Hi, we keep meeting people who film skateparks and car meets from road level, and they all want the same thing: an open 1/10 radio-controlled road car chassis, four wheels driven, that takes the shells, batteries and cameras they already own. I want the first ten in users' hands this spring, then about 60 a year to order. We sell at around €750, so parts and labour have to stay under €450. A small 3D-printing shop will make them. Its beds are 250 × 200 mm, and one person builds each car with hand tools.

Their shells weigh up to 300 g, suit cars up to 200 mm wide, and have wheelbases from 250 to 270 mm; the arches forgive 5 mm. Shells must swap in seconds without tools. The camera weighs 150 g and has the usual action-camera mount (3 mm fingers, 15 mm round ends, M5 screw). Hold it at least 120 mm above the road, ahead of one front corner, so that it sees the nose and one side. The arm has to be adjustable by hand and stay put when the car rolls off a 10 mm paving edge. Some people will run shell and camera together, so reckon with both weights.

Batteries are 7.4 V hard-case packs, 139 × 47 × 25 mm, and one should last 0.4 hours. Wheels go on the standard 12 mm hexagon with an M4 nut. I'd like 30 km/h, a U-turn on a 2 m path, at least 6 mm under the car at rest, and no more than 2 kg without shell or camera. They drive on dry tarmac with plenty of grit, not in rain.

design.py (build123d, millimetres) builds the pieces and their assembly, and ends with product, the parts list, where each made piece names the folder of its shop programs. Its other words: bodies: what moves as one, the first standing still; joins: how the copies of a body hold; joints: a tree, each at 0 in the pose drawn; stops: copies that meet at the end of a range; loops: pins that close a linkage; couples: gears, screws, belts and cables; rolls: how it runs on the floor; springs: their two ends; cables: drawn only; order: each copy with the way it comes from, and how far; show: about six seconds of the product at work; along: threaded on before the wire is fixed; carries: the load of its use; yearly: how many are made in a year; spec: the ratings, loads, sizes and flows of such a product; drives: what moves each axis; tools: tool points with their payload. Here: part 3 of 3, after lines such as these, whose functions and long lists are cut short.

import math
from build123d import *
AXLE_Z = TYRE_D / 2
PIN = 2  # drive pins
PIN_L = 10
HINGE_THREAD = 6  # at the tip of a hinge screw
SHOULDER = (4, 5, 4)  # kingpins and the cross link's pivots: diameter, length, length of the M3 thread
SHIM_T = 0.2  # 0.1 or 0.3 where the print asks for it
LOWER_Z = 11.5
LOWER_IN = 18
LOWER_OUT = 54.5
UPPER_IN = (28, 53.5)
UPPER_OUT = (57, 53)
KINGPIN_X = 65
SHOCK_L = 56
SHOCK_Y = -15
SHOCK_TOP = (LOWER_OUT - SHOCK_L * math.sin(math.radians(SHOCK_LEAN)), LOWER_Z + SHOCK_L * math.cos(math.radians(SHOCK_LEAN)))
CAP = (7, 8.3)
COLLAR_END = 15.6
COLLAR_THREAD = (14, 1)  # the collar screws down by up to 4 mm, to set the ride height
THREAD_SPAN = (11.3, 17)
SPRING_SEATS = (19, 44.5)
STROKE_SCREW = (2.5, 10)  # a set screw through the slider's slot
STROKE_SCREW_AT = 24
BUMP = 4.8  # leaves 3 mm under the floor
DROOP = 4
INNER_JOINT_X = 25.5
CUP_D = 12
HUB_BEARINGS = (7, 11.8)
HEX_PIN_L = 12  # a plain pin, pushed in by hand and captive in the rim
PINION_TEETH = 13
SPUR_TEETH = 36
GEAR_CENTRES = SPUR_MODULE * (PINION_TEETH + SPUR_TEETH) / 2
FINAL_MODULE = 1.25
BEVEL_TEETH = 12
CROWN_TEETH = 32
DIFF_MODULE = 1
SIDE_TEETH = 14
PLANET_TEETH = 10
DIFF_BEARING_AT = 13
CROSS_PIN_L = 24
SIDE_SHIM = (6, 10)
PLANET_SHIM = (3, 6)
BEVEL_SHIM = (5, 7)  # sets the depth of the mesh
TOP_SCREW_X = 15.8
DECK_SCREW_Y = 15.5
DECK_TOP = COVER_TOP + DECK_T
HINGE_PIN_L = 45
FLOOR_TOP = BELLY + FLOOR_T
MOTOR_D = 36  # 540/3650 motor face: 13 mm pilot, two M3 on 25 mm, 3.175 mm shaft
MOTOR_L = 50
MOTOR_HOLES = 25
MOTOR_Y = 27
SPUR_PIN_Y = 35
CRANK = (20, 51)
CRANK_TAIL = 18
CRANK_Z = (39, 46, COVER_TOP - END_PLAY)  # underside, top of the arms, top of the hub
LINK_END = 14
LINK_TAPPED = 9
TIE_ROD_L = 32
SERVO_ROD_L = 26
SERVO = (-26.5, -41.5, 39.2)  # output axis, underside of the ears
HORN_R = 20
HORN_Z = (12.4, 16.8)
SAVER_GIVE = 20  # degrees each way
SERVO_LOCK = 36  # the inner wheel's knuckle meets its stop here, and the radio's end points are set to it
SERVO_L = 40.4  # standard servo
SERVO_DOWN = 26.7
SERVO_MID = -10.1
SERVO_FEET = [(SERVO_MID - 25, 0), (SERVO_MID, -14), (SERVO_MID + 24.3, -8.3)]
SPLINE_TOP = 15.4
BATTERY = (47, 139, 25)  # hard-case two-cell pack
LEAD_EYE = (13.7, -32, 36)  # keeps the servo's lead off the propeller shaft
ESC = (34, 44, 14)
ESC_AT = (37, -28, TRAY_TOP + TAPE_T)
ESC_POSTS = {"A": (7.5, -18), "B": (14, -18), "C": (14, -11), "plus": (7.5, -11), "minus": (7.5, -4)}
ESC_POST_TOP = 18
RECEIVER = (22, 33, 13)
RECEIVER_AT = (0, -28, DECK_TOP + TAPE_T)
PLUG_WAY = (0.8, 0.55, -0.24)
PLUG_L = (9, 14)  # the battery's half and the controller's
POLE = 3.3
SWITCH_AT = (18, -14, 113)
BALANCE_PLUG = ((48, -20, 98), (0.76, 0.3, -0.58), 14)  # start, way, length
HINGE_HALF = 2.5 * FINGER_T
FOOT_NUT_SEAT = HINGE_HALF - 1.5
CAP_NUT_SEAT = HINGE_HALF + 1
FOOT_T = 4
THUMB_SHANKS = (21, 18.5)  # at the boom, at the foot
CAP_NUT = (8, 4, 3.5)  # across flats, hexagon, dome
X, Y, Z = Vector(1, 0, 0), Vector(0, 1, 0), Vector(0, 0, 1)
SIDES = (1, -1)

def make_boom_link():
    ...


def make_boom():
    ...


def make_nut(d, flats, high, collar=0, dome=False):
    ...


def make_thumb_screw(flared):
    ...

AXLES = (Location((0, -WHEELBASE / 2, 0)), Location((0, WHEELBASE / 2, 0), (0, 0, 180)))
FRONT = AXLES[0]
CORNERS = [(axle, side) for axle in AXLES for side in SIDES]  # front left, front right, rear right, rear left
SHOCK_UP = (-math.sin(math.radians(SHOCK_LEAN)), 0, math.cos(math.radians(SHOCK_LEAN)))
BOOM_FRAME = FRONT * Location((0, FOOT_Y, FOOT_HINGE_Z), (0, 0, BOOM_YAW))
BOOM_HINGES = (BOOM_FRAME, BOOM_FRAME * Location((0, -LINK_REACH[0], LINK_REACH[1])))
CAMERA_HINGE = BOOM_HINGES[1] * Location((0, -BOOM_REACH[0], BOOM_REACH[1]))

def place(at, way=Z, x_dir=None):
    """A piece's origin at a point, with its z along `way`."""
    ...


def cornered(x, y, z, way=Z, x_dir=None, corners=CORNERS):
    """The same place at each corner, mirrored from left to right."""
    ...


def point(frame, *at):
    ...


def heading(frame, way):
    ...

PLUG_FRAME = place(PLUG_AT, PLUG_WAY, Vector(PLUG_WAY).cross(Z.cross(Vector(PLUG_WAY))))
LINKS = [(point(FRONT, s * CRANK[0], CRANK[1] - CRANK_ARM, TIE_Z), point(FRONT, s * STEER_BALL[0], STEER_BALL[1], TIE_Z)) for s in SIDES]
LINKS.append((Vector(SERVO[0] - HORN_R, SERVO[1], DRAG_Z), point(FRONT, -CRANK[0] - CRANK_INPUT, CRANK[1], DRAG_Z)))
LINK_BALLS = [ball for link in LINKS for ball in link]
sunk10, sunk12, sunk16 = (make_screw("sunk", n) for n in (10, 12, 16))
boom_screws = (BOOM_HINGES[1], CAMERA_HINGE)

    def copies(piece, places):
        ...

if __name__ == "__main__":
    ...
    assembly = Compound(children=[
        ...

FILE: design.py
        *copies(sunk16, cornered(TOP_SCREW_X, DECK_SCREW_Y, DECK_TOP + FOOT_T, corners=CORNERS[:2])),  # Foot screw
        BOOM_HINGES[0] * make_boom_link(),  # Boom link-1
        BOOM_HINGES[1] * make_boom(),  # Camera boom-1
        BOOM_HINGES[0] * place((HINGE_HALF, 0, 0), X) * make_thumb_screw(True),  # Foot thumb screw-1
        *copies(make_thumb_screw(False), [p * place((-HINGE_HALF, 0, 0), -X) for p in boom_screws]),  # Boom thumb screw
        BOOM_HINGES[0] * place((-FOOT_NUT_SEAT, 0, 0), -X, Y) * make_nut(5, 8, 4.7),  # Foot nut-1
        *copies(make_nut(5, *CAP_NUT, True), [p * place((CAP_NUT_SEAT, 0, 0), X, Y) for p in boom_screws]),  # Cap nut
    ])


# The product: pieces, bodies, joints and the order of assembly

CORNER_NAMES = ("front left", "front right", "rear right", "rear left")
AXLE_NAMES = ("front", "rear")
GREY, ORANGE, BLACK, NYLON = "#4b4e52 plastic", "#f2601e plastic", "#151515 plastic", "#2f3134 plastic"
FINAL_RATIO = CROWN_TEETH / BEVEL_TEETH
SPUR_RATIO = SPUR_TEETH / PINION_TEETH


def named(piece, *numbers):
    return [f"{piece}-{n}" for n in numbers]


def share(piece, n, each):
    """The nth set of `each` copies."""
    return named(piece, *range((n - 1) * each + 1, n * each + 1))


def made(material, finish, *names):
    return {name: {"folder": name.lower().replace(" ", "_"), "material": material, "finish": finish} for name in names}


def bought(what, *names, **more):
    return {name: {"bought": what, **more} for name in names}


def thread(male, d, pitch, start, end):
    return {"male": male, "d": d, "pitch": pitch, "from": start, "to": end}


def bright(what, *names):
    return bought(what, *names, finish="zinc steel")


def plastic_screw(head, length, *names):
    return bought(f"thread-forming screw for plastics 3 x {length}, {head} head, hexalobular", *names, material="steel", finish="zinc steel",
                  threads=[thread(True, 3, -1.1, (0, 0, -1.4 * (head == "countersunk")), (0, 0, -length))])


def hinge_screw(length, *names):
    return bought(f"hinge screw M3 x {length} for model cars, button head, plain shank 3 h9 x {length - HINGE_THREAD}", *names, material="steel", finish="zinc steel",
                  threads=[thread(True, 3, 0.5, (0, 0, HINGE_THREAD - length), (0, 0, -length))])


def shim(size, *names):
    return bought(f"shim ring {size[0]} x {size[1]} x {SHIM_T}, steel", *names, material="steel", finish="steel")


def bearing(what, grams, *names):
    return {f"{name} {ring} ring": {"bought": what, "material": "bearing steel", "finish": "steel", "grams": grams * part} for name in names for ring, part in (("inner", 0.3), ("outer", 0.7))}


def rings(name, *numbers):
    return named(f"{name} inner ring", *numbers) + named(f"{name} outer ring", *numbers)


def joint(name, on, at, axis, kind="hinge", **more):
    """A joint that moves the body of its own name."""
    return {"name": name, "type": kind, "on": on, "moves": name, "at": at, "axis": axis, **more}


def put(what, way=None, travel=60):
    step = {"put": [what] if isinstance(what, str) else what}
    return {**step, "from": way, "travel": travel} if way else step


def group(name, *steps):
    return {"group": name, "steps": list(steps)}


def wishbone_angle(shorter):
    """How far the lower wishbone has risen when the shock is so much shorter."""
    arm, run, rise = LOWER_OUT - LOWER_IN, SHOCK_TOP[0] - LOWER_IN, SHOCK_TOP[1] - LOWER_Z
    span = math.hypot(run, rise)
    return round(math.degrees(math.atan2(rise, run) - math.acos((arm ** 2 + span ** 2 - (SHOCK_L - shorter) ** 2) / (2 * arm * span))), 2)


MOTOR = "brushless inrunner motor 3650, 3000 KV, 7.4 V, 40 A, 0.13 N m, sensorless"
SERVO_UNIT = "hobby servo standard 60 g, digital, 180 deg, 2 N m"
BATTERY_UNIT = "lithium polymer battery 2S 7.4 V 5 Ah 50C, hard case 139 x 47 x 25, with T plug and balance lead"
ESC_UNIT = "brushless speed controller 60 A, 2S, with fan, switch, T plug, 6 V 3 A BEC, low-voltage cut-off and thermal protection"
SAVER_UNIT = "servo saver horn 25T, aluminium, 20 mm, M3, with a sprung cam that gives way at 1 N m"
BALL_LINK = "ball link M3, nylon rod end with 5.8 mm flanged hollow ball"
PIECES = {
    **made("PETG", GREY, "Floor", "Bulkhead", "Differential cover", "Shock tower", "Bumper", "Body mount plate", "Magnet carrier", "Front deck", "Rear deck",
           "Lower wishbone", "Upper arm", "Cross link", "Servo mount"),
    **made("acetal (POM)", NYLON, "Preload collar"),
    **made("PETG", ORANGE, "Rim", "Shock body", "Shock slider", "Spring seat", "Controller tray"),
    **made("PA12", BLACK, "Boom foot", "Boom link", "Camera boom"),
    **made("PA12", NYLON, "Left hub carrier", "Right hub carrier", "Left knuckle", "Right knuckle", "Rear upright", "Crown gear case", "Case lid", "Spur gear",
           "Front propeller shaft", "Rear propeller shaft", "Motor mount", "Gear cover", "Pinion cover", "Idler bellcrank", "Servo bellcrank"),
    **made("rubber NR", "#85878b rubber", "Tyre"),
    **made("spring steel", "blackened steel", "Spring"),
    **made("steel C45", "blackened steel", "Stub axle", "Half shaft", "Input shaft", "Spur shaft", "Motor pinion"),
    **made("case-hardening steel 16MnCr5", "blackened steel", "Outdrive"),
    **made("brass C360", "brass", "Joint barrel"),
    **made("aluminium 6061-T6", "aluminium", "Wheel hexagon", "Steering post"),
    **made("aluminium 5052-H32", "aluminium", "Motor clamp plate"),
    **bought(f"side gear for 1/10 differentials, sintered steel, module {DIFF_MODULE}, {SIDE_TEETH} teeth, 6 mm bore with flats", "Side gear", material="steel", finish="steel"),
    **bought(f"planet gear for 1/10 differentials, sintered steel, module {DIFF_MODULE}, {PLANET_TEETH} teeth, 3 mm bore", "Planet gear", material="steel", finish="steel"),
    **bought(f"bevel pinion for 1/10 final drives, sintered steel, module {FINAL_MODULE}, {BEVEL_TEETH} teeth, 5 mm bore with flats", "Bevel pinion", material="steel", finish="steel"),
    **shim(SIDE_SHIM, "Side gear shim"),
    **shim(PLANET_SHIM, "Planet shim"),
    **shim(BEVEL_SHIM, "Pinion shim"),
    **plastic_screw("countersunk", 10, "Floor screw", "Bumper screw", "Magnet screw"),
    **plastic_screw("countersunk", 12, "Cover screw", "Tower screw", "Deck screw", "Mount screw", "Servo mount screw", "Tray screw"),
    **plastic_screw("countersunk", 16, "Foot screw"),
    **plastic_screw("pan", 12, "Gear cover screw"),
    **bright("TAPPING 2.2x13", "Plate screw"),
    **plastic_screw("pan", 14, "Ball screw"),
    **plastic_screw("flanged", 10, "Servo screw"),
    **bright("TAPPING 2.2x16", "Case screw"),
    **bright("ISO4762 M3x12", "Cover bolt"),
    **bright("ISO4762 M2.5x45", "Carrier bolt"),
    **bright("ISO7380 M2.5x6", "Side gear screw with thread lock", "Pinion screw with thread lock"),
    **bright("ISO7380 M3x6", "Horn screw with thread lock"),
    **bright("ISO7380 M3x12", "Motor screw with thread lock", "Horn ball screw with thread lock"),
    **hinge_screw(16, "Shock bolt"),
    **hinge_screw(20, "Upper outer bolt"),
    **hinge_screw(25, "Upper inner bolt"),
    **hinge_screw(35, "Lower outer bolt"),
    **bought("shoulder screw 4 x 5, M3 x 4, 12.9, with nylon patch", "Kingpin with nylon patch", "Cross link screw with nylon patch", material="alloy steel 12.9", finish="blackened steel",
             threads=[thread(True, 3, 0.5, (0, 0, 0), (0, 0, -SHOULDER[2]))]),
    **bought("INSERT M3x4", "Kingpin insert", "Crank insert"),
    **bought("thread-forming set screw for plastics 2.5 x 10, hexagon socket", "Stroke screw", material="steel", finish="blackened steel",
             threads=[thread(True, STROKE_SCREW[0], -0.45, (0, 0, 0), (0, 0, -STROKE_SCREW[1]))]),
    **bought("FOOT 5x2", "Bump rubber"),
    **bright("ISO10642 M3x12", "Post screw with nylon patch"),  # bought with a dry locking patch, because liquid thread lock cracks PETG
    **bought("ISO4026 M3x3", "Grub screw with thread lock"),
    **bright("ISO4032 M3", "Cover nut"),
    **bright("ISO4032 M2.5", "Carrier nut"),
    **bright("ISO10511 M3", "Upper inner nut", "Upper outer nut", "Lower outer nut", "Shock nut"),
    **bright("ISO10511 M4", "Wheel nut"),
    **bright("ISO4032 M5", "Foot nut"),
    **bought("action-camera cap nut M5", "Cap nut", material="stainless steel", finish="chrome", threads=[thread(False, 5, 0.8, (0, 0, 0), (0, 0, 6))]),
    **bright("ISO4035 M3", "Link nut"),
    **bright("ISO7089 M4", "Wheel washer"),
    **bought(f"ISO2338 3x{HINGE_PIN_L}", "Hinge pin"),
    **bought(f"ISO2338 3x{CROSS_PIN_L}", "Cross pin"),
    **bought(f"ISO2338 2x{HEX_PIN_L}", "Wheel pin"),
    **bought("slotted spring pin ISO 8752 2 x 10, heavy duty, 2.82 kN", "Gear pin", "Coupling pin", material="spring steel", finish="oiled spring steel", grams=0.146, flexible=True),
    **bought(f"grooved pin ISO 8742 2 x {PIN_L}, centre grooves", "Drive pin", material="steel", finish="steel"),
    **bought(f"grooved pin ISO 8742 2 x {CUP_D}, centre grooves, hardened", "Half shaft pin", material="steel", finish="steel"),
    **bought(f"grooved pin ISO 8745 2 x {CUP_D}, half-length taper grooves", "Joint pin", material="steel", finish="steel"),
    **bought(f"ROD M3x{TIE_ROD_L}", "Tie rod"),
    **bought(f"ROD M3x{SERVO_ROD_L}", "Servo rod"),
    **bought(BALL_LINK, "Link ball", material="steel", finish="chrome", grams=0.6),
    **bought(BALL_LINK, "Link end", material="PA6", finish="black plastic", grams=0.4, threads=[thread(False, 3, 0.5, (LINK_END, 0, 0), (LINK_END - LINK_TAPPED, 0, 0))]),
    **bearing("ball bearing MR115-2RS 5 x 11 x 4", 1.5, "Hub bearing", "Spur bearing"),
    **bearing("flanged ball bearing MF115-2RS 5 x 11 x 4", 1.7, "Input bearing"),
    **bearing("ball bearing 6700-2RS 10 x 15 x 4", 1.9, "Differential bearing"),
    **bought("neodymium magnet 10 x 4 with countersunk hole, nickel plated", "Body magnet", material="steel", finish="chrome", grams=2),
    **bought(MOTOR, "Motor stator", material="aluminium", finish="black anodised aluminium", grams=130,
             threads=[thread(False, 3, 0.5, (s * MOTOR_HOLES / 2, 0, 0), (s * MOTOR_HOLES / 2, 0, -6)) for s in SIDES]),

    **bought(MOTOR, "Motor rotor", material="steel", finish="steel", grams=50),
    **bought(SERVO_UNIT, "Servo case", material="pa6, glass-filled", finish="black plastic", grams=58.8),
    **bought(SERVO_UNIT, "Servo output", material="brass", finish="brass", grams=1.2, threads=[thread(False, 3, 0.5, (0, 0, SPLINE_TOP), (0, 0, SPLINE_TOP - 5.2))]),
    **bought(SAVER_UNIT, "Servo saver hub", material="aluminium", finish="black anodised aluminium", grams=5),
    **bought(SAVER_UNIT, "Servo saver arm", material="aluminium", finish="black anodised aluminium", grams=3,
             threads=[thread(False, 3, 0.5, (-HORN_R, 0, HORN_Z[1]), (-HORN_R, 0, HORN_Z[0]))]),
    **bought(BATTERY_UNIT, "Battery", material="ABS", finish="black plastic", grams=260),
    **bought(BATTERY_UNIT, "Battery plug", material="PA6", finish="#d8343a plastic", grams=2.5),
    **bought(BATTERY_UNIT, "Balance plug", material="PA6", finish="#3a3f8f plastic", grams=0.5),
    **bought("hook-and-loop battery strap 16 x 200", "Battery strap", material="fabric", finish="black fabric", grams=2),
    **bought(ESC_UNIT, "Speed controller", material="ABS", finish="black plastic", grams=70),
    **bought(ESC_UNIT, "Controller plug", "Controller switch", material="PA6", finish="black plastic", grams=2.5),
    **bought("radio receiver 2.4 GHz, 3 channels, 6 V, with failsafe", "Receiver", material="ABS", finish="black plastic", grams=8),
    **bought("double-sided foam tape 1 mm", "Controller tape", "Receiver tape", material="foam", finish="black foam", grams=0.3),
    **bought("action-camera thumb screw M5, flared knob", "Foot thumb screw", material="PC", finish="black plastic", grams=9, threads=[thread(True, 5, 0.8, (0, 0, -10), (0, 0, -THUMB_SHANKS[1]))]),
    **bought("action-camera thumb screw M5, straight knob", "Boom thumb screw", material="PC", finish="black plastic", grams=9, threads=[thread(True, 5, 0.8, (0, 0, -10), (0, 0, -THUMB_SHANKS[0]))]),
}
PIECES["Shock body"]["threads"] = [thread(True, *COLLAR_THREAD, (0, 0, -THREAD_SPAN[0]), (0, 0, -THREAD_SPAN[1]))]
PIECES["Preload collar"]["threads"] = [thread(False, *COLLAR_THREAD, (0, 0, -COLLAR_END), (0, 0, -CAP[1] - 1.3))]

BODIES = {
    "frame": ["Floor-1"],
    "motor": ["Motor rotor-1", "Motor pinion-1", "Grub screw with thread lock-1"],
    "centre shaft": ["Spur shaft-1", "Spur gear-1", "Front propeller shaft-1", "Rear propeller shaft-1", *share("Input shaft", 1, 2), *share("Bevel pinion", 1, 2),
                     *share("Pinion shim", 1, 2), *share("Pinion screw with thread lock", 1, 2), "Gear pin-1", *share("Drive pin", 1, 2), *share("Coupling pin", 1, 2),
                     *share("Input bearing inner ring", 1, 4), *share("Spur bearing inner ring", 1, 2)],
    "steering": ["Servo output-1", "Servo saver hub-1", "Horn screw with thread lock-1"],
    "servo saver": ["Servo saver arm-1", "Link ball-5", "Horn ball screw with thread lock-1"],
    "servo link": ["Servo rod-1", *share("Link end", 3, 2), *share("Link nut", 3, 2)],
    "servo crank": ["Servo bellcrank-1", *named("Link ball", 3, 6), *named("Ball screw", 3, 5), "Crank insert-2", "Cross link screw with nylon patch-2"],
    "cross link": ["Cross link-1"],
    "idler crank": ["Idler bellcrank-1", "Link ball-1", "Ball screw-1", "Crank insert-1", "Cross link screw with nylon patch-1"],
    "boom link": ["Boom link-1", "Boom thumb screw-1", "Cap nut-1"],
    "boom": ["Camera boom-1", "Boom thumb screw-2", "Cap nut-2"],
}
CRANK_AT = [point(FRONT, s * CRANK[0], CRANK[1], CRANK_Z[1]) for s in SIDES]
JOINTS = [
    joint("motor", "frame", (-GEAR_CENTRES, MOTOR_Y, AXLE_Z), Y),
    joint("centre shaft", "frame", (0, SPUR_PIN_Y, AXLE_Z), -Y),
    joint("steering", "frame", SERVO, Z, range=[-SERVO_LOCK, SERVO_LOCK], after={"servo saver": 0}),  # the saver rests in its cam's notch
    joint("servo saver", "steering", Vector(SERVO) + Z * HORN_Z[0], Z, range=[-SAVER_GIVE, SAVER_GIVE], holds_by=["Servo saver hub-1", "Servo saver arm-1"]),
    joint("servo link", "servo saver", LINK_BALLS[4], Y, "ball"),
    joint("servo crank", "frame", CRANK_AT[1], Z),
    joint("cross link", "servo crank", CRANK_AT[1] + Y * CRANK_TAIL, Z),
    joint("idler crank", "frame", CRANK_AT[0], Z),
    joint("boom link", "frame", BOOM_HINGES[0].position, heading(BOOM_FRAME, -X), range=[-12, 150], holds_by=["Boom link-1", "Boom foot-1"]),
    joint("boom", "boom link", BOOM_HINGES[1].position, heading(BOOM_FRAME, -X), range=[-44, 73], holds_by=["Camera boom-1", "Boom link-1"]),
]
LOOPS = [
    {"between": ["servo link", "servo crank"], "type": "ball", "at": LINK_BALLS[5], "axis": Z},
    {"between": ["cross link", "idler crank"], "at": CRANK_AT[0] + Y * CRANK_TAIL, "axis": Z},
]
COUPLES = [
    {"follows": "centre shaft", "drive": "rear differential", "ratio": FINAL_RATIO, "between": ["Bevel pinion-2", "Crown gear case-2"]},
    {"follows": "motor", "drive": "centre shaft", "ratio": SPUR_RATIO, "between": ["Motor pinion-1", "Spur gear-1"]},
    {"follows": "front differential", "drive": "centre shaft", "ratio": 1 / FINAL_RATIO, "between": ["Crown gear case-1", "Bevel pinion-1"]},
]
JOINS = [
    *[[pin, shaft, "press"] for pin, shaft in zip(share("Drive pin", 1, 2), share("Input shaft", 1, 2))],
    *[[f"Coupling pin-{n}", held, "press"] for n, end in ((1, "Front"), (2, "Rear")) for held in ("Spur shaft-1", f"{end} propeller shaft-1")],
    *[["Gear pin-1", held, "press"] for held in ("Spur shaft-1", "Spur gear-1")],
    ["Crank insert-1", "Idler bellcrank-1", "press"], ["Crank insert-2", "Servo bellcrank-1", "press"],
    ["Controller tape-1", "Controller tray-1", "glue"], ["Controller tape-1", "Speed controller-1", "glue"],
    ["Receiver tape-1", "Front deck-1", "glue"], ["Receiver tape-1", "Receiver-1", "glue"],
]
STOPS = [{"joint": "steering", "at": -s * SERVO_LOCK, "between": [f"{hand} knuckle-1", f"{hand} hub carrier-1"]} for s, hand in zip(SIDES, ("Left", "Right"))]
SPRINGS, AXLE_STEPS = [], []

for a, (end, axle) in enumerate(zip(AXLE_NAMES, AXLES), 1):
    centre, crown_side, inward = point(axle, 0, 0, AXLE_Z), heading(axle, X), heading(axle, Y)
    pair, diff = (2 * a - 1, 2 * a), f"{end} differential"
    outdrives = [f"{CORNER_NAMES[n - 1]} outdrive" for n in pair]
    BODIES[diff] = [f"Crown gear case-{a}", f"Case lid-{a}", f"Cross pin-{a}", *share("Case screw", a, 4), *share("Differential bearing inner ring", a, 2)]
    JOINTS.append(joint(diff, "frame", centre, X))
    for n, (level, way) in zip(pair, (("upper", Z), ("lower", -Z))):
        BODIES[f"{end} {level} planet"] = [f"Planet gear-{n}", f"Planet shim-{n}"]
        JOINTS.append(joint(f"{end} {level} planet", diff, centre + way * 7, way))
        COUPLES.append({"follows": f"{end} {level} planet", "drive": outdrives[0], "ratio": -SIDE_TEETH / PLANET_TEETH, "between": [f"Planet gear-{n}", f"Side gear-{pair[0]}"]})
    COUPLES.append({"follows": outdrives[1], "drive": f"{end} upper planet", "ratio": -PLANET_TEETH / SIDE_TEETH, "between": [f"Side gear-{pair[1]}", f"Planet gear-{pair[0]}"]})

    halves, hubs, hanging = [], [], []
    for n, s, half in zip(pair, SIDES, (f"Crown gear case-{a}", f"Case lid-{a}")):
        c, out = CORNER_NAMES[n - 1], crown_side * s
        at = lambda x, z, y=0: point(axle, s * x, y, z)
        hand, shock_up = ("Left", "Right")[s < 0], heading(axle, (s * SHOCK_UP[0], 0, SHOCK_UP[2]))
        carrier, hub = (f"{hand} hub carrier-1", f"{hand} knuckle-1") if axle is FRONT else (f"Rear upright-{n - 2}",) * 2
        wheel_on = f"{c} knuckle" if axle is FRONT else f"{c} hub"
        BODIES |= {
            f"{c} wishbone": [f"Lower wishbone-{n}", f"Lower outer bolt-{n}", f"Lower outer nut-{n}"],
            f"{c} hub": [carrier, f"Upper outer bolt-{n}", f"Upper outer nut-{n}"],
            f"{c} upper arm": [f"Upper arm-{n}"],
            f"{c} shock": [f"{piece}-{n}" for piece in ("Shock body", "Preload collar", "Spring seat", "Spring", "Stroke screw")],
            f"{c} shock slider": [f"Shock slider-{n}", f"Bump rubber-{n}"],
            f"{c} wheel": [*[f"{piece}-{n}" for piece in ("Stub axle", "Rim", "Tyre", "Wheel washer", "Wheel nut", "Wheel hexagon", "Wheel pin", "Joint pin")], *share("Hub bearing inner ring", n, 2)],
            f"{c} outdrive": [f"{piece}-{n}" for piece in ("Outdrive", "Side gear", "Side gear shim", "Side gear screw with thread lock")],
            f"{c} barrel": [f"Joint barrel-{n}"],
            f"{c} half shaft": [f"Half shaft-{n}", f"Half shaft pin-{n}"],
        }
        JOINTS += [
            joint(f"{c} wishbone", "frame", at(LOWER_IN, LOWER_Z), inward * -s, range=[wishbone_angle(-DROOP), wishbone_angle(BUMP)], lifted=True, holds_by="load"),
            joint(f"{c} hub", f"{c} wishbone", at(LOWER_OUT, LOWER_Z), Y),
            joint(f"{c} upper arm", "frame", at(*UPPER_IN), Y),
            joint(f"{c} shock", "frame", at(*SHOCK_TOP, SHOCK_Y), Y),
            joint(f"{c} shock slider", f"{c} shock", at(*SHOCK_TOP, SHOCK_Y) - shock_up * STROKE_SCREW_AT, shock_up, "slide"),
        ]
        if axle is FRONT:
            BODIES[wheel_on] = [hub, *share("Kingpin insert", n, 2), *share("Kingpin with nylon patch", n, 2), f"Link ball-{2 * n}", f"Ball screw-{2 * n}"]
            BODIES[f"{c} tie rod"] = [f"Tie rod-{n}", *share("Link end", n, 2), *share("Link nut", n, 2)]
            JOINTS += [joint(wheel_on, f"{c} hub", at(KINGPIN_X, AXLE_Z), Z),
                       joint(f"{c} tie rod", ("idler crank", "servo crank")[s < 0], LINKS[n - 1][0], (LINKS[n - 1][1] - LINKS[n - 1][0]).normalized(), "ball")]
            LOOPS.append({"between": [f"{c} tie rod", wheel_on], "type": "ball", "at": LINKS[n - 1][1], "axis": Z})
            JOINS += [[insert, hub, "press"] for insert in share("Kingpin insert", n, 2)]
        BODIES[wheel_on] += share("Hub bearing outer ring", n, 2)
        JOINTS += [
            joint(f"{c} wheel", wheel_on, at(KINGPIN_X + HUB_BEARINGS[1], AXLE_Z), X),
            joint(f"{c} outdrive", diff, at(DIFF_BEARING_AT, AXLE_Z), out),
            joint(f"{c} barrel", f"{c} wheel", at(KINGPIN_X, AXLE_Z), Z),
            joint(f"{c} half shaft", f"{c} barrel", at(KINGPIN_X, AXLE_Z), Y),
        ]
        LOOPS += [
            {"between": [f"{c} upper arm", f"{c} hub"], "at": at(*UPPER_OUT), "axis": Y},
            {"between": [f"{c} shock slider", f"{c} wishbone"], "at": at(LOWER_OUT, LOWER_Z, SHOCK_Y), "axis": Y},
            *[{"between": [f"{c} outdrive", f"{c} half shaft"], "type": "slot", "along": X, "at": at(INNER_JOINT_X, AXLE_Z, y), "axis": Y} for y in (0, PIN)],  # the ball in the bore, and the pin in the slots
        ]
        STOPS += [{"joint": f"{c} wishbone", "at": wishbone_angle(-DROOP), "between": [f"Shock slider-{n}", f"Stroke screw-{n}"]},
                  {"joint": f"{c} wishbone", "at": wishbone_angle(BUMP), "between": [f"Bump rubber-{n}", f"Shock body-{n}"]}]
        SPRINGS.append({"copy": f"Spring-{n}", **{key: [body, at(*SHOCK_TOP, SHOCK_Y) - shock_up * down] for key, body, down in zip(("from", "to"), (f"{c} shock", f"{c} shock slider"), SPRING_SEATS)}})
        JOINS += [[f"Tyre-{n}", f"Rim-{n}", "glue"], [f"Half shaft pin-{n}", f"Half shaft-{n}", "press"], [f"Joint pin-{n}", f"Stub axle-{n}", "press"], [f"Bump rubber-{n}", f"Shock slider-{n}", "glue"]]

        halves += [
            group(f"{c} case half", put(half), put(rings("Differential bearing", n), out, 15), put(f"Outdrive-{n}", out, 25),
                  *[put(f"{piece}-{n}", -out, 20) for piece in ("Side gear shim", "Side gear", "Side gear screw with thread lock")]),
        ]
        ends = list(zip((2 * n - 1, 2 * n), (Z, -Z))) if axle is FRONT else []
        hubs += [
            group(f"{c} half shaft", put(f"Half shaft-{n}"), put([f"Half shaft pin-{n}", f"Joint barrel-{n}"], Y, 15), put(f"Stub axle-{n}", out, 20), put(f"Joint pin-{n}", Z, 20)),
            group(f"{c} hub", put(hub), *[put(f"Kingpin insert-{k}", way, 10) for k, way in ends], put(rings("Hub bearing", 2 * n - 1), -out, 30), put(rings("Hub bearing", 2 * n), out, 15),
                  put(f"@{c} half shaft", -out, 50), put(f"Wheel pin-{n}", Z, 25), put(f"Wheel hexagon-{n}", out, 20),
                  *([{"put": [carrier], "path": [inward * 1.5, -out * 60]}] if ends else []), *[put(f"Kingpin with nylon patch-{k}", way, 25) for k, way in ends]),
            group(f"{c} slider", put(f"Shock slider-{n}"), put(f"Bump rubber-{n}", shock_up, 10)),
            group(f"{c} shock", put(f"Shock body-{n}"), *[put(f"{piece}-{n}", -shock_up, 40) for piece in ("Preload collar", "Spring seat", "Spring")], put(f"@{c} slider", -shock_up, 40),
                  put(f"Stroke screw-{n}", inward, 20)),
        ]
        hanging += [
            put(f"Lower wishbone-{n}", out), put(f"Hinge pin-{n}", -inward, 70), put(f"@{c} hub", out), put(f"Shock bolt-{n}", inward, 40),
            put(f"Upper arm-{n}", (out + Z).normalized(), 50), put(f"Upper inner bolt-{n}", -inward, 50), put(f"Upper inner nut-{n}", inward, 30),
            put(f"Upper outer bolt-{n}", -inward, 40), put(f"Upper outer nut-{n}", inward, 30),
            put(f"@{c} shock", -inward, 40), put(f"Shock nut-{n}", -inward, 30), put(f"Lower outer bolt-{n}", -inward, 50), put(f"Lower outer nut-{n}", inward, 30),
        ]
    AXLE_STEPS += [
        *halves, *hubs,
        group(f"{end} planets", put(f"Cross pin-{a}"), *[put(f"{piece}-{n}", way, 20) for n, way in zip(pair, (Z, -Z)) for piece in ("Planet gear", "Planet shim")]),
        group(f"{end} input", put(f"Input shaft-{a}"), put(rings("Input bearing", pair[1]), inward, 40), put(rings("Input bearing", pair[0]), -inward, 30),
              *[put(f"{piece}-{a}", -inward, 30) for piece in ("Pinion shim", "Bevel pinion", "Pinion screw with thread lock")], put(f"Drive pin-{a}", crown_side, 20)),
        group(f"{end} gears", put(f"@{CORNER_NAMES[pair[0] - 1]} case half"), put(f"@{end} planets", -crown_side, 20), put(f"@{CORNER_NAMES[pair[1] - 1]} case half", -crown_side, 20),
              put(share("Case screw", a, 4), -crown_side, 50), put(f"@{end} input", inward, 20)),
        group(f"{end} body mount", put(f"Body mount plate-{a}"), put(share("Carrier nut", a, 2), -Z, 25), put(share("Magnet carrier", a, 2), Z, 20), put(share("Carrier bolt", a, 2), Z),
              put(share("Body magnet", a, 4), Z, 10), put(share("Magnet screw", a, 4), Z, 20)),
        group(f"{end} axle", put(f"Bulkhead-{a}"), put(f"Cover nut-{a}", -inward, 25), put(f"@{end} gears", Z, 40), put(f"Differential cover-{a}", Z, 40),
              put([f"Cover bolt-{a}", *share("Cover screw", a, 2)], Z, 45), put(f"Shock tower-{a}", Z, 30), put(share("Tower screw", a, 2), Z, 20), *hanging,
              put(f"Bumper-{a}", -inward, 30), put(share("Bumper screw", a, 2), -Z, 20), put(f"@{end} body mount", -inward, 30),
              *[put(f"Plate screw-{n}", crown_side * s, 90) for n, s in zip(pair, SIDES)],
              *([put(share("Steering post", 1, 2), Z, 60), put(share("Post screw with nylon patch", 1, 2), -Z, 25)] if axle is FRONT else [])),
    ]

ORDER = [
    put("Floor-1"),
    group("spur", put("Spur shaft-1"), put("Spur gear-1", Y, 40), put("Gear pin-1", X, 30)),
    group("gear cover", put("Gear cover-1"), put(rings("Spur bearing", 2), -Y, 25)),
    group("gearbox", put("Motor mount-1"), put(rings("Spur bearing", 1), Y, 15), put(["Motor stator-1", "Motor rotor-1"], -Y, 40), put("Motor clamp plate-1", Y, 15), put(share("Motor screw with thread lock", 1, 2), Y, 25),
          put("Motor pinion-1", Y, 20), put("Grub screw with thread lock-1", -X, 40), put("@spur", Y, 30), put("@gear cover", Y, 35), put(share("Gear cover screw", 1, 2), Y, 35)),
    put("@gearbox", Z), put(share("Mount screw", 1, 3), -Z, 20),
    put("Front propeller shaft-1", -Y, 130), put("Rear propeller shaft-1", Y, 60), put(share("Coupling pin", 1, 2), X, 40),
    *AXLE_STEPS,
    put("@front axle", -Y), put("@rear axle", Y), put(share("Floor screw", 1, 8), -Z, 20),
    {"put": ["Pinion cover-1"], "path": [Y * 14, Z * 50]}, {"put": share("Gear cover screw", 2, 2), "path": [Y * 26, Z * 60]},
    group("servo", put("Servo mount-1"), put(["Servo case-1", "Servo output-1"], Y, 30), put(share("Servo screw", 1, 4), Z, 40),
          put(["Servo saver hub-1", "Servo saver arm-1"], Z, 30), put("Horn screw with thread lock-1", Z, 30)),
    put("@servo", Z), put(share("Servo mount screw", 1, len(SERVO_FEET)), -Z, 20),
    *[step for n, crank in enumerate(("Idler bellcrank", "Servo bellcrank"), 1) for step in (
        group(f"crank {n}", put(f"{crank}-1"), put(f"Crank insert-{n}", Z, 30)), put(f"@crank {n}", Z, 40))],
    put("Cross link-1", Z, 30), put(share("Cross link screw with nylon patch", 1, 2), Z, 40),
    *[step for n, (a, b) in enumerate(LINKS, 1) for step in (
        group(f"link {n}", put(("Tie rod-1", "Tie rod-2", "Servo rod-1")[n - 1]), put(f"Link nut-{2 * n - 1}", (a - b).normalized(), 15), put(f"Link nut-{2 * n}", (b - a).normalized(), 15),
              put([f"Link end-{2 * n - 1}", f"Link ball-{2 * n - 1}"], (a - b).normalized(), 20), put([f"Link end-{2 * n}", f"Link ball-{2 * n}"], (b - a).normalized(), 20)),
        put(f"@link {n}", Z, 30))],
    put([*share("Ball screw", 1, 5), "Horn ball screw with thread lock-1"], Z, 40),
    put("Controller tray-1", Z), put(share("Tray screw", 1, 2), -Z, 20), put("Controller tape-1", Z, 20), put(["Speed controller-1", "Controller plug-1", "Controller switch-1"], Z, 40),
    put("Front deck-1", Z, 40), put("Rear deck-1", Z, 40), put([*share("Deck screw", 1, 6), *share("Post screw with nylon patch", 2, 2)], Z, 30), put("Receiver tape-1", Z, 20), put("Receiver-1", Z, 20),
    {"put": ["Battery-1"], "path": [Z * 4, X * 70]}, {"put": share("Battery strap", 1, 2), "in_place": "threaded"}, put("Battery plug-1", PLUG_WAY, 20), put("Balance plug-1", X, 30),
    *[step for n, (axle, s) in enumerate(CORNERS, 1) for step in (
        group(f"wheel {n}", put(f"Rim-{n}"), put(f"Tyre-{n}", heading(axle, X * s), 35)), *[put(what, heading(axle, X * s), 40) for what in (f"@wheel {n}", f"Wheel washer-{n}", f"Wheel nut-{n}")])],
    put("Boom foot-1", Z, 30), put(share("Foot screw", 1, 2), Z, 40), put("Boom link-1", Z, 30), put("Foot nut-1", heading(BOOM_FRAME, -X), 20), put("Foot thumb screw-1", heading(BOOM_FRAME, X), 22),
    put("Camera boom-1", Z, 30), put(share("Cap nut", 1, 2), heading(BOOM_FRAME, X), 20), put(share("Boom thumb screw", 1, 2), heading(BOOM_FRAME, -X), 40),
]


def cable(d, colour, *through):
    return {"d": d, "finish": f"{colour} rubber", "through": [["frame", Vector(at), Vector(way).normalized()] for at, way in through]}


def lead(colours, *through):
    """Thin cores side by side."""
    beside = lambda k: (X + Y) * (k - (len(colours) - 1) / 2) * 1.1
    return [cable(1.1, colour, *[(Vector(at) + beside(k), way) for at, way in through]) for k, colour in enumerate(colours)]


def post(name):
    return Vector(ESC_AT) + Vector(*ESC_POSTS[name], ESC_POST_TOP)


def plug_pole(along, up):
    return point(PLUG_FRAME, up, 0, along)


RED, BLUE, YELLOW = "#d8343a", "#2a55c8", "#d9b020"
MOTOR_OUTLET = Vector(-GEAR_CENTRES, MOTOR_Y - MOTOR_L + 4.5, AXLE_Z + MOTOR_D / 2 + 2)
BATTERY_TOP = FLOOR_TOP + BATTERY[2]
CHANNELS = [Vector(RECEIVER_AT) + Vector(x, -10.5, RECEIVER[2] + 3) for x in (5, -5)]

# Electrics
# Traction rail: the battery, 7.4 V, 40 A, by the red and black 12 AWG leads and the 60 A T plug to the speed controller. Its balance lead serves the charger.
# Motor: posts A, B and C of the 60 A controller, by the blue, yellow and black 14 AWG leads. It has no sensor, and the controller brakes it.
# Control rail: the controller's BEC, 6 V, 3 A, by a three-core lead to channel 2 of the receiver, which sends the throttle signal back along it.
# Steering servo: 6 V, 2.5 A stalled, by its three-core lead from channel 1; its potentiometer is inside. The fan takes 6 V from the controller by its own two cores.
# Protection: the hard case, the controller's low-voltage and heat cut-offs and the keyed plug; like other model cars it has no fuse.
# Stop: the receiver's failsafe shuts the throttle when the radio falls silent, the switch cuts the control rail and with it both drives, and the T plug cuts all.
CABLES = [
    cable(4.5, RED, ((60, -64, BATTERY_TOP), Z), ((69, -50, 57), (0.4, 0.8, 1)), ((74.5, -37, 82), (0, 0.3, 1)), (plug_pole(PLUG_L[0], POLE), -Vector(PLUG_WAY))),
    cable(4.5, "black", ((69, -64, BATTERY_TOP), Z), ((78, -42, 52), (0.3, 1, 0.5)), ((82, -17, 76), (-0.1, 0.1, 1)), ((74, -24, 95), (-0.5, -0.8, 0.5)), (plug_pole(PLUG_L[0], -POLE), -Vector(PLUG_WAY))),
    *[cable(2.5, YELLOW, (plug_pole(1, up), -Vector(PLUG_WAY)), (plug_pole(-1, up), -Vector(PLUG_WAY))) for up in (POLE, -POLE)],  # the plug's two contacts
    cable(3.5, RED, (post("plus"), Z), ((38, -52, 101), (-0.3, -0.6, 1)), (plug_pole(-PLUG_L[1], POLE), PLUG_WAY)),
    cable(3.5, "black", (post("minus"), Z), (plug_pole(-PLUG_L[1], -POLE), PLUG_WAY)),
    *[cable(3.5, colour, (MOTOR_OUTLET + X * x, Z), ((-12, -27 + x, 90), (1, -0.2, 0.5)), ((19, -30 + x, 104), (1, 0, 0.9)), ((45, -31 + x, 120), (1, 0, 0)),
            ((53, -32 + x, 104), (-0.1, -0.3, -1)), (post(phase), -Z))
      for colour, phase, x in ((BLUE, "A", -4), (YELLOW, "B", 0), ("black", "C", 4))],
    *lead(("brown", RED, "orange"), (Vector(SERVO) + Vector(SERVO_MID + SERVO_L / 2, 0, 4 - SERVO_DOWN), X), ((-2, -40.5, 17.5), (1, 0.1, 0.1)), (LEAD_EYE, Z), ((14, -38, 67), Z), ((11, -42, 91), (-1, 0.3, 0)), (CHANNELS[0], -Z)),
    *lead(("black", RED, "white"), (Vector(ESC_AT) + Vector(-ESC[0] / 2, -12, 11), -X), ((13, -48, 75), (-1, -0.4, 0.3)), ((-3, -49, 84), (-0.4, 0.2, 1)), ((-5, -43, 91), Y), (CHANNELS[1], -Z)),
    *lead(("black", RED), (Vector(ESC_AT) + Vector(-ESC[0] / 2, 14, 11), -X), ((16, -14, 90), Z), (Vector(SWITCH_AT) + Z * 4, Z)),
    *lead(("black", BLUE, RED), ((53, -64, BATTERY_TOP), Z), ((60, -40, 46), Y), ((55, 1, 54), (-0.6, 0.3, 0.6)), ((40, -2, 80), (-0.2, -0.3, 1)), ((39, -18, 102), (0.4, -0.8, 0.2)),
          BALANCE_PLUG[:2]),
    *lead(("black", "#c9a0a0"), ((32, -50, 85), -Y), ((35, -55, 77), -Z), ((27, -50, 69), Y)),  # fan
    cable(1.2, "grey", (Vector(RECEIVER_AT) + Vector(0, RECEIVER[1] / 2, 9), Y), ((0, 30, DECK_TOP + 12), Y)),  # aerial
]

MOTOR_NM = (0.13, 0.19)  # at 40 A, and at the controller's 60 A
MOTOR_RPM = 22000
GEARING = 0.85 * SPUR_RATIO * FINAL_RATIO  # less the losses of two meshes
CAMERA_KG = 0.15
SHELL_KG = 0.3


def run(seconds, wheel_turns, steering, over=(), boom=0):
    wishbones = {f"{c} wishbone": wishbone_angle(BUMP) * (c in over) for c in CORNER_NAMES}
    return {"move": {"rear differential": 360 * wheel_turns, "steering": steering, "servo saver": 0, "boom": boom, **wishbones}, "seconds": seconds}


product = {
    "name": "DKS-Pro 1/10 four-wheel-drive RC car chassis",
    "yearly": 60,
    "pieces": PIECES,
    "bodies": BODIES,
    "joins": JOINS,
    "joints": JOINTS,
    "loops": LOOPS,
    "couples": COUPLES,
    "stops": STOPS,
    "springs": SPRINGS,
    "drives": [
        {"joint": "rear differential", "by": ["Motor stator-1", "Motor rotor-1"], "rated": round(MOTOR_NM[0] * GEARING, 2), "peak": round(MOTOR_NM[1] * GEARING, 2),
         "speed": round(6 * MOTOR_RPM / (SPUR_RATIO * FINAL_RATIO))},
        {"joint": "steering", "by": ["Servo case-1", "Servo output-1"], "rated": 0.65, "peak": 2, "speed": 375},
    ],
    "rolls": {"along": [0, -1, 0], "wheels": [[f"{c} wheel", f"Tyre-{n}"] for n, c in enumerate(CORNER_NAMES, 1)], "driven_by": "rear left wheel"},
    "order": ORDER,
    "cables": CABLES,
    "tools": [{"on": "Camera boom-1", "at": CAMERA_HINGE.position, "payload_kg": CAMERA_KG}],
    "carries": [{"on": ["Camera boom-1"], "newtons": 10 * CAMERA_KG}, {"on": share("Body magnet", 1, 8), "newtons": 10 * SHELL_KG}],
    "show": [
        run(1.4, 0.5, 0),
        run(0.6, 0.5, SERVO_LOCK),
        run(1, 0.5, -SERVO_LOCK),
        run(0.6, 0.5, 0),
        run(0.7, 0.75, 0, over=CORNER_NAMES[:2]),
        run(0.7, 1, 0, over=CORNER_NAMES[2:]),
        run(1, 1, 0, boom=20),
    ],
    "spec": {"grams": 1690, "volts": 7.4, "run_hours": 0.4},
}
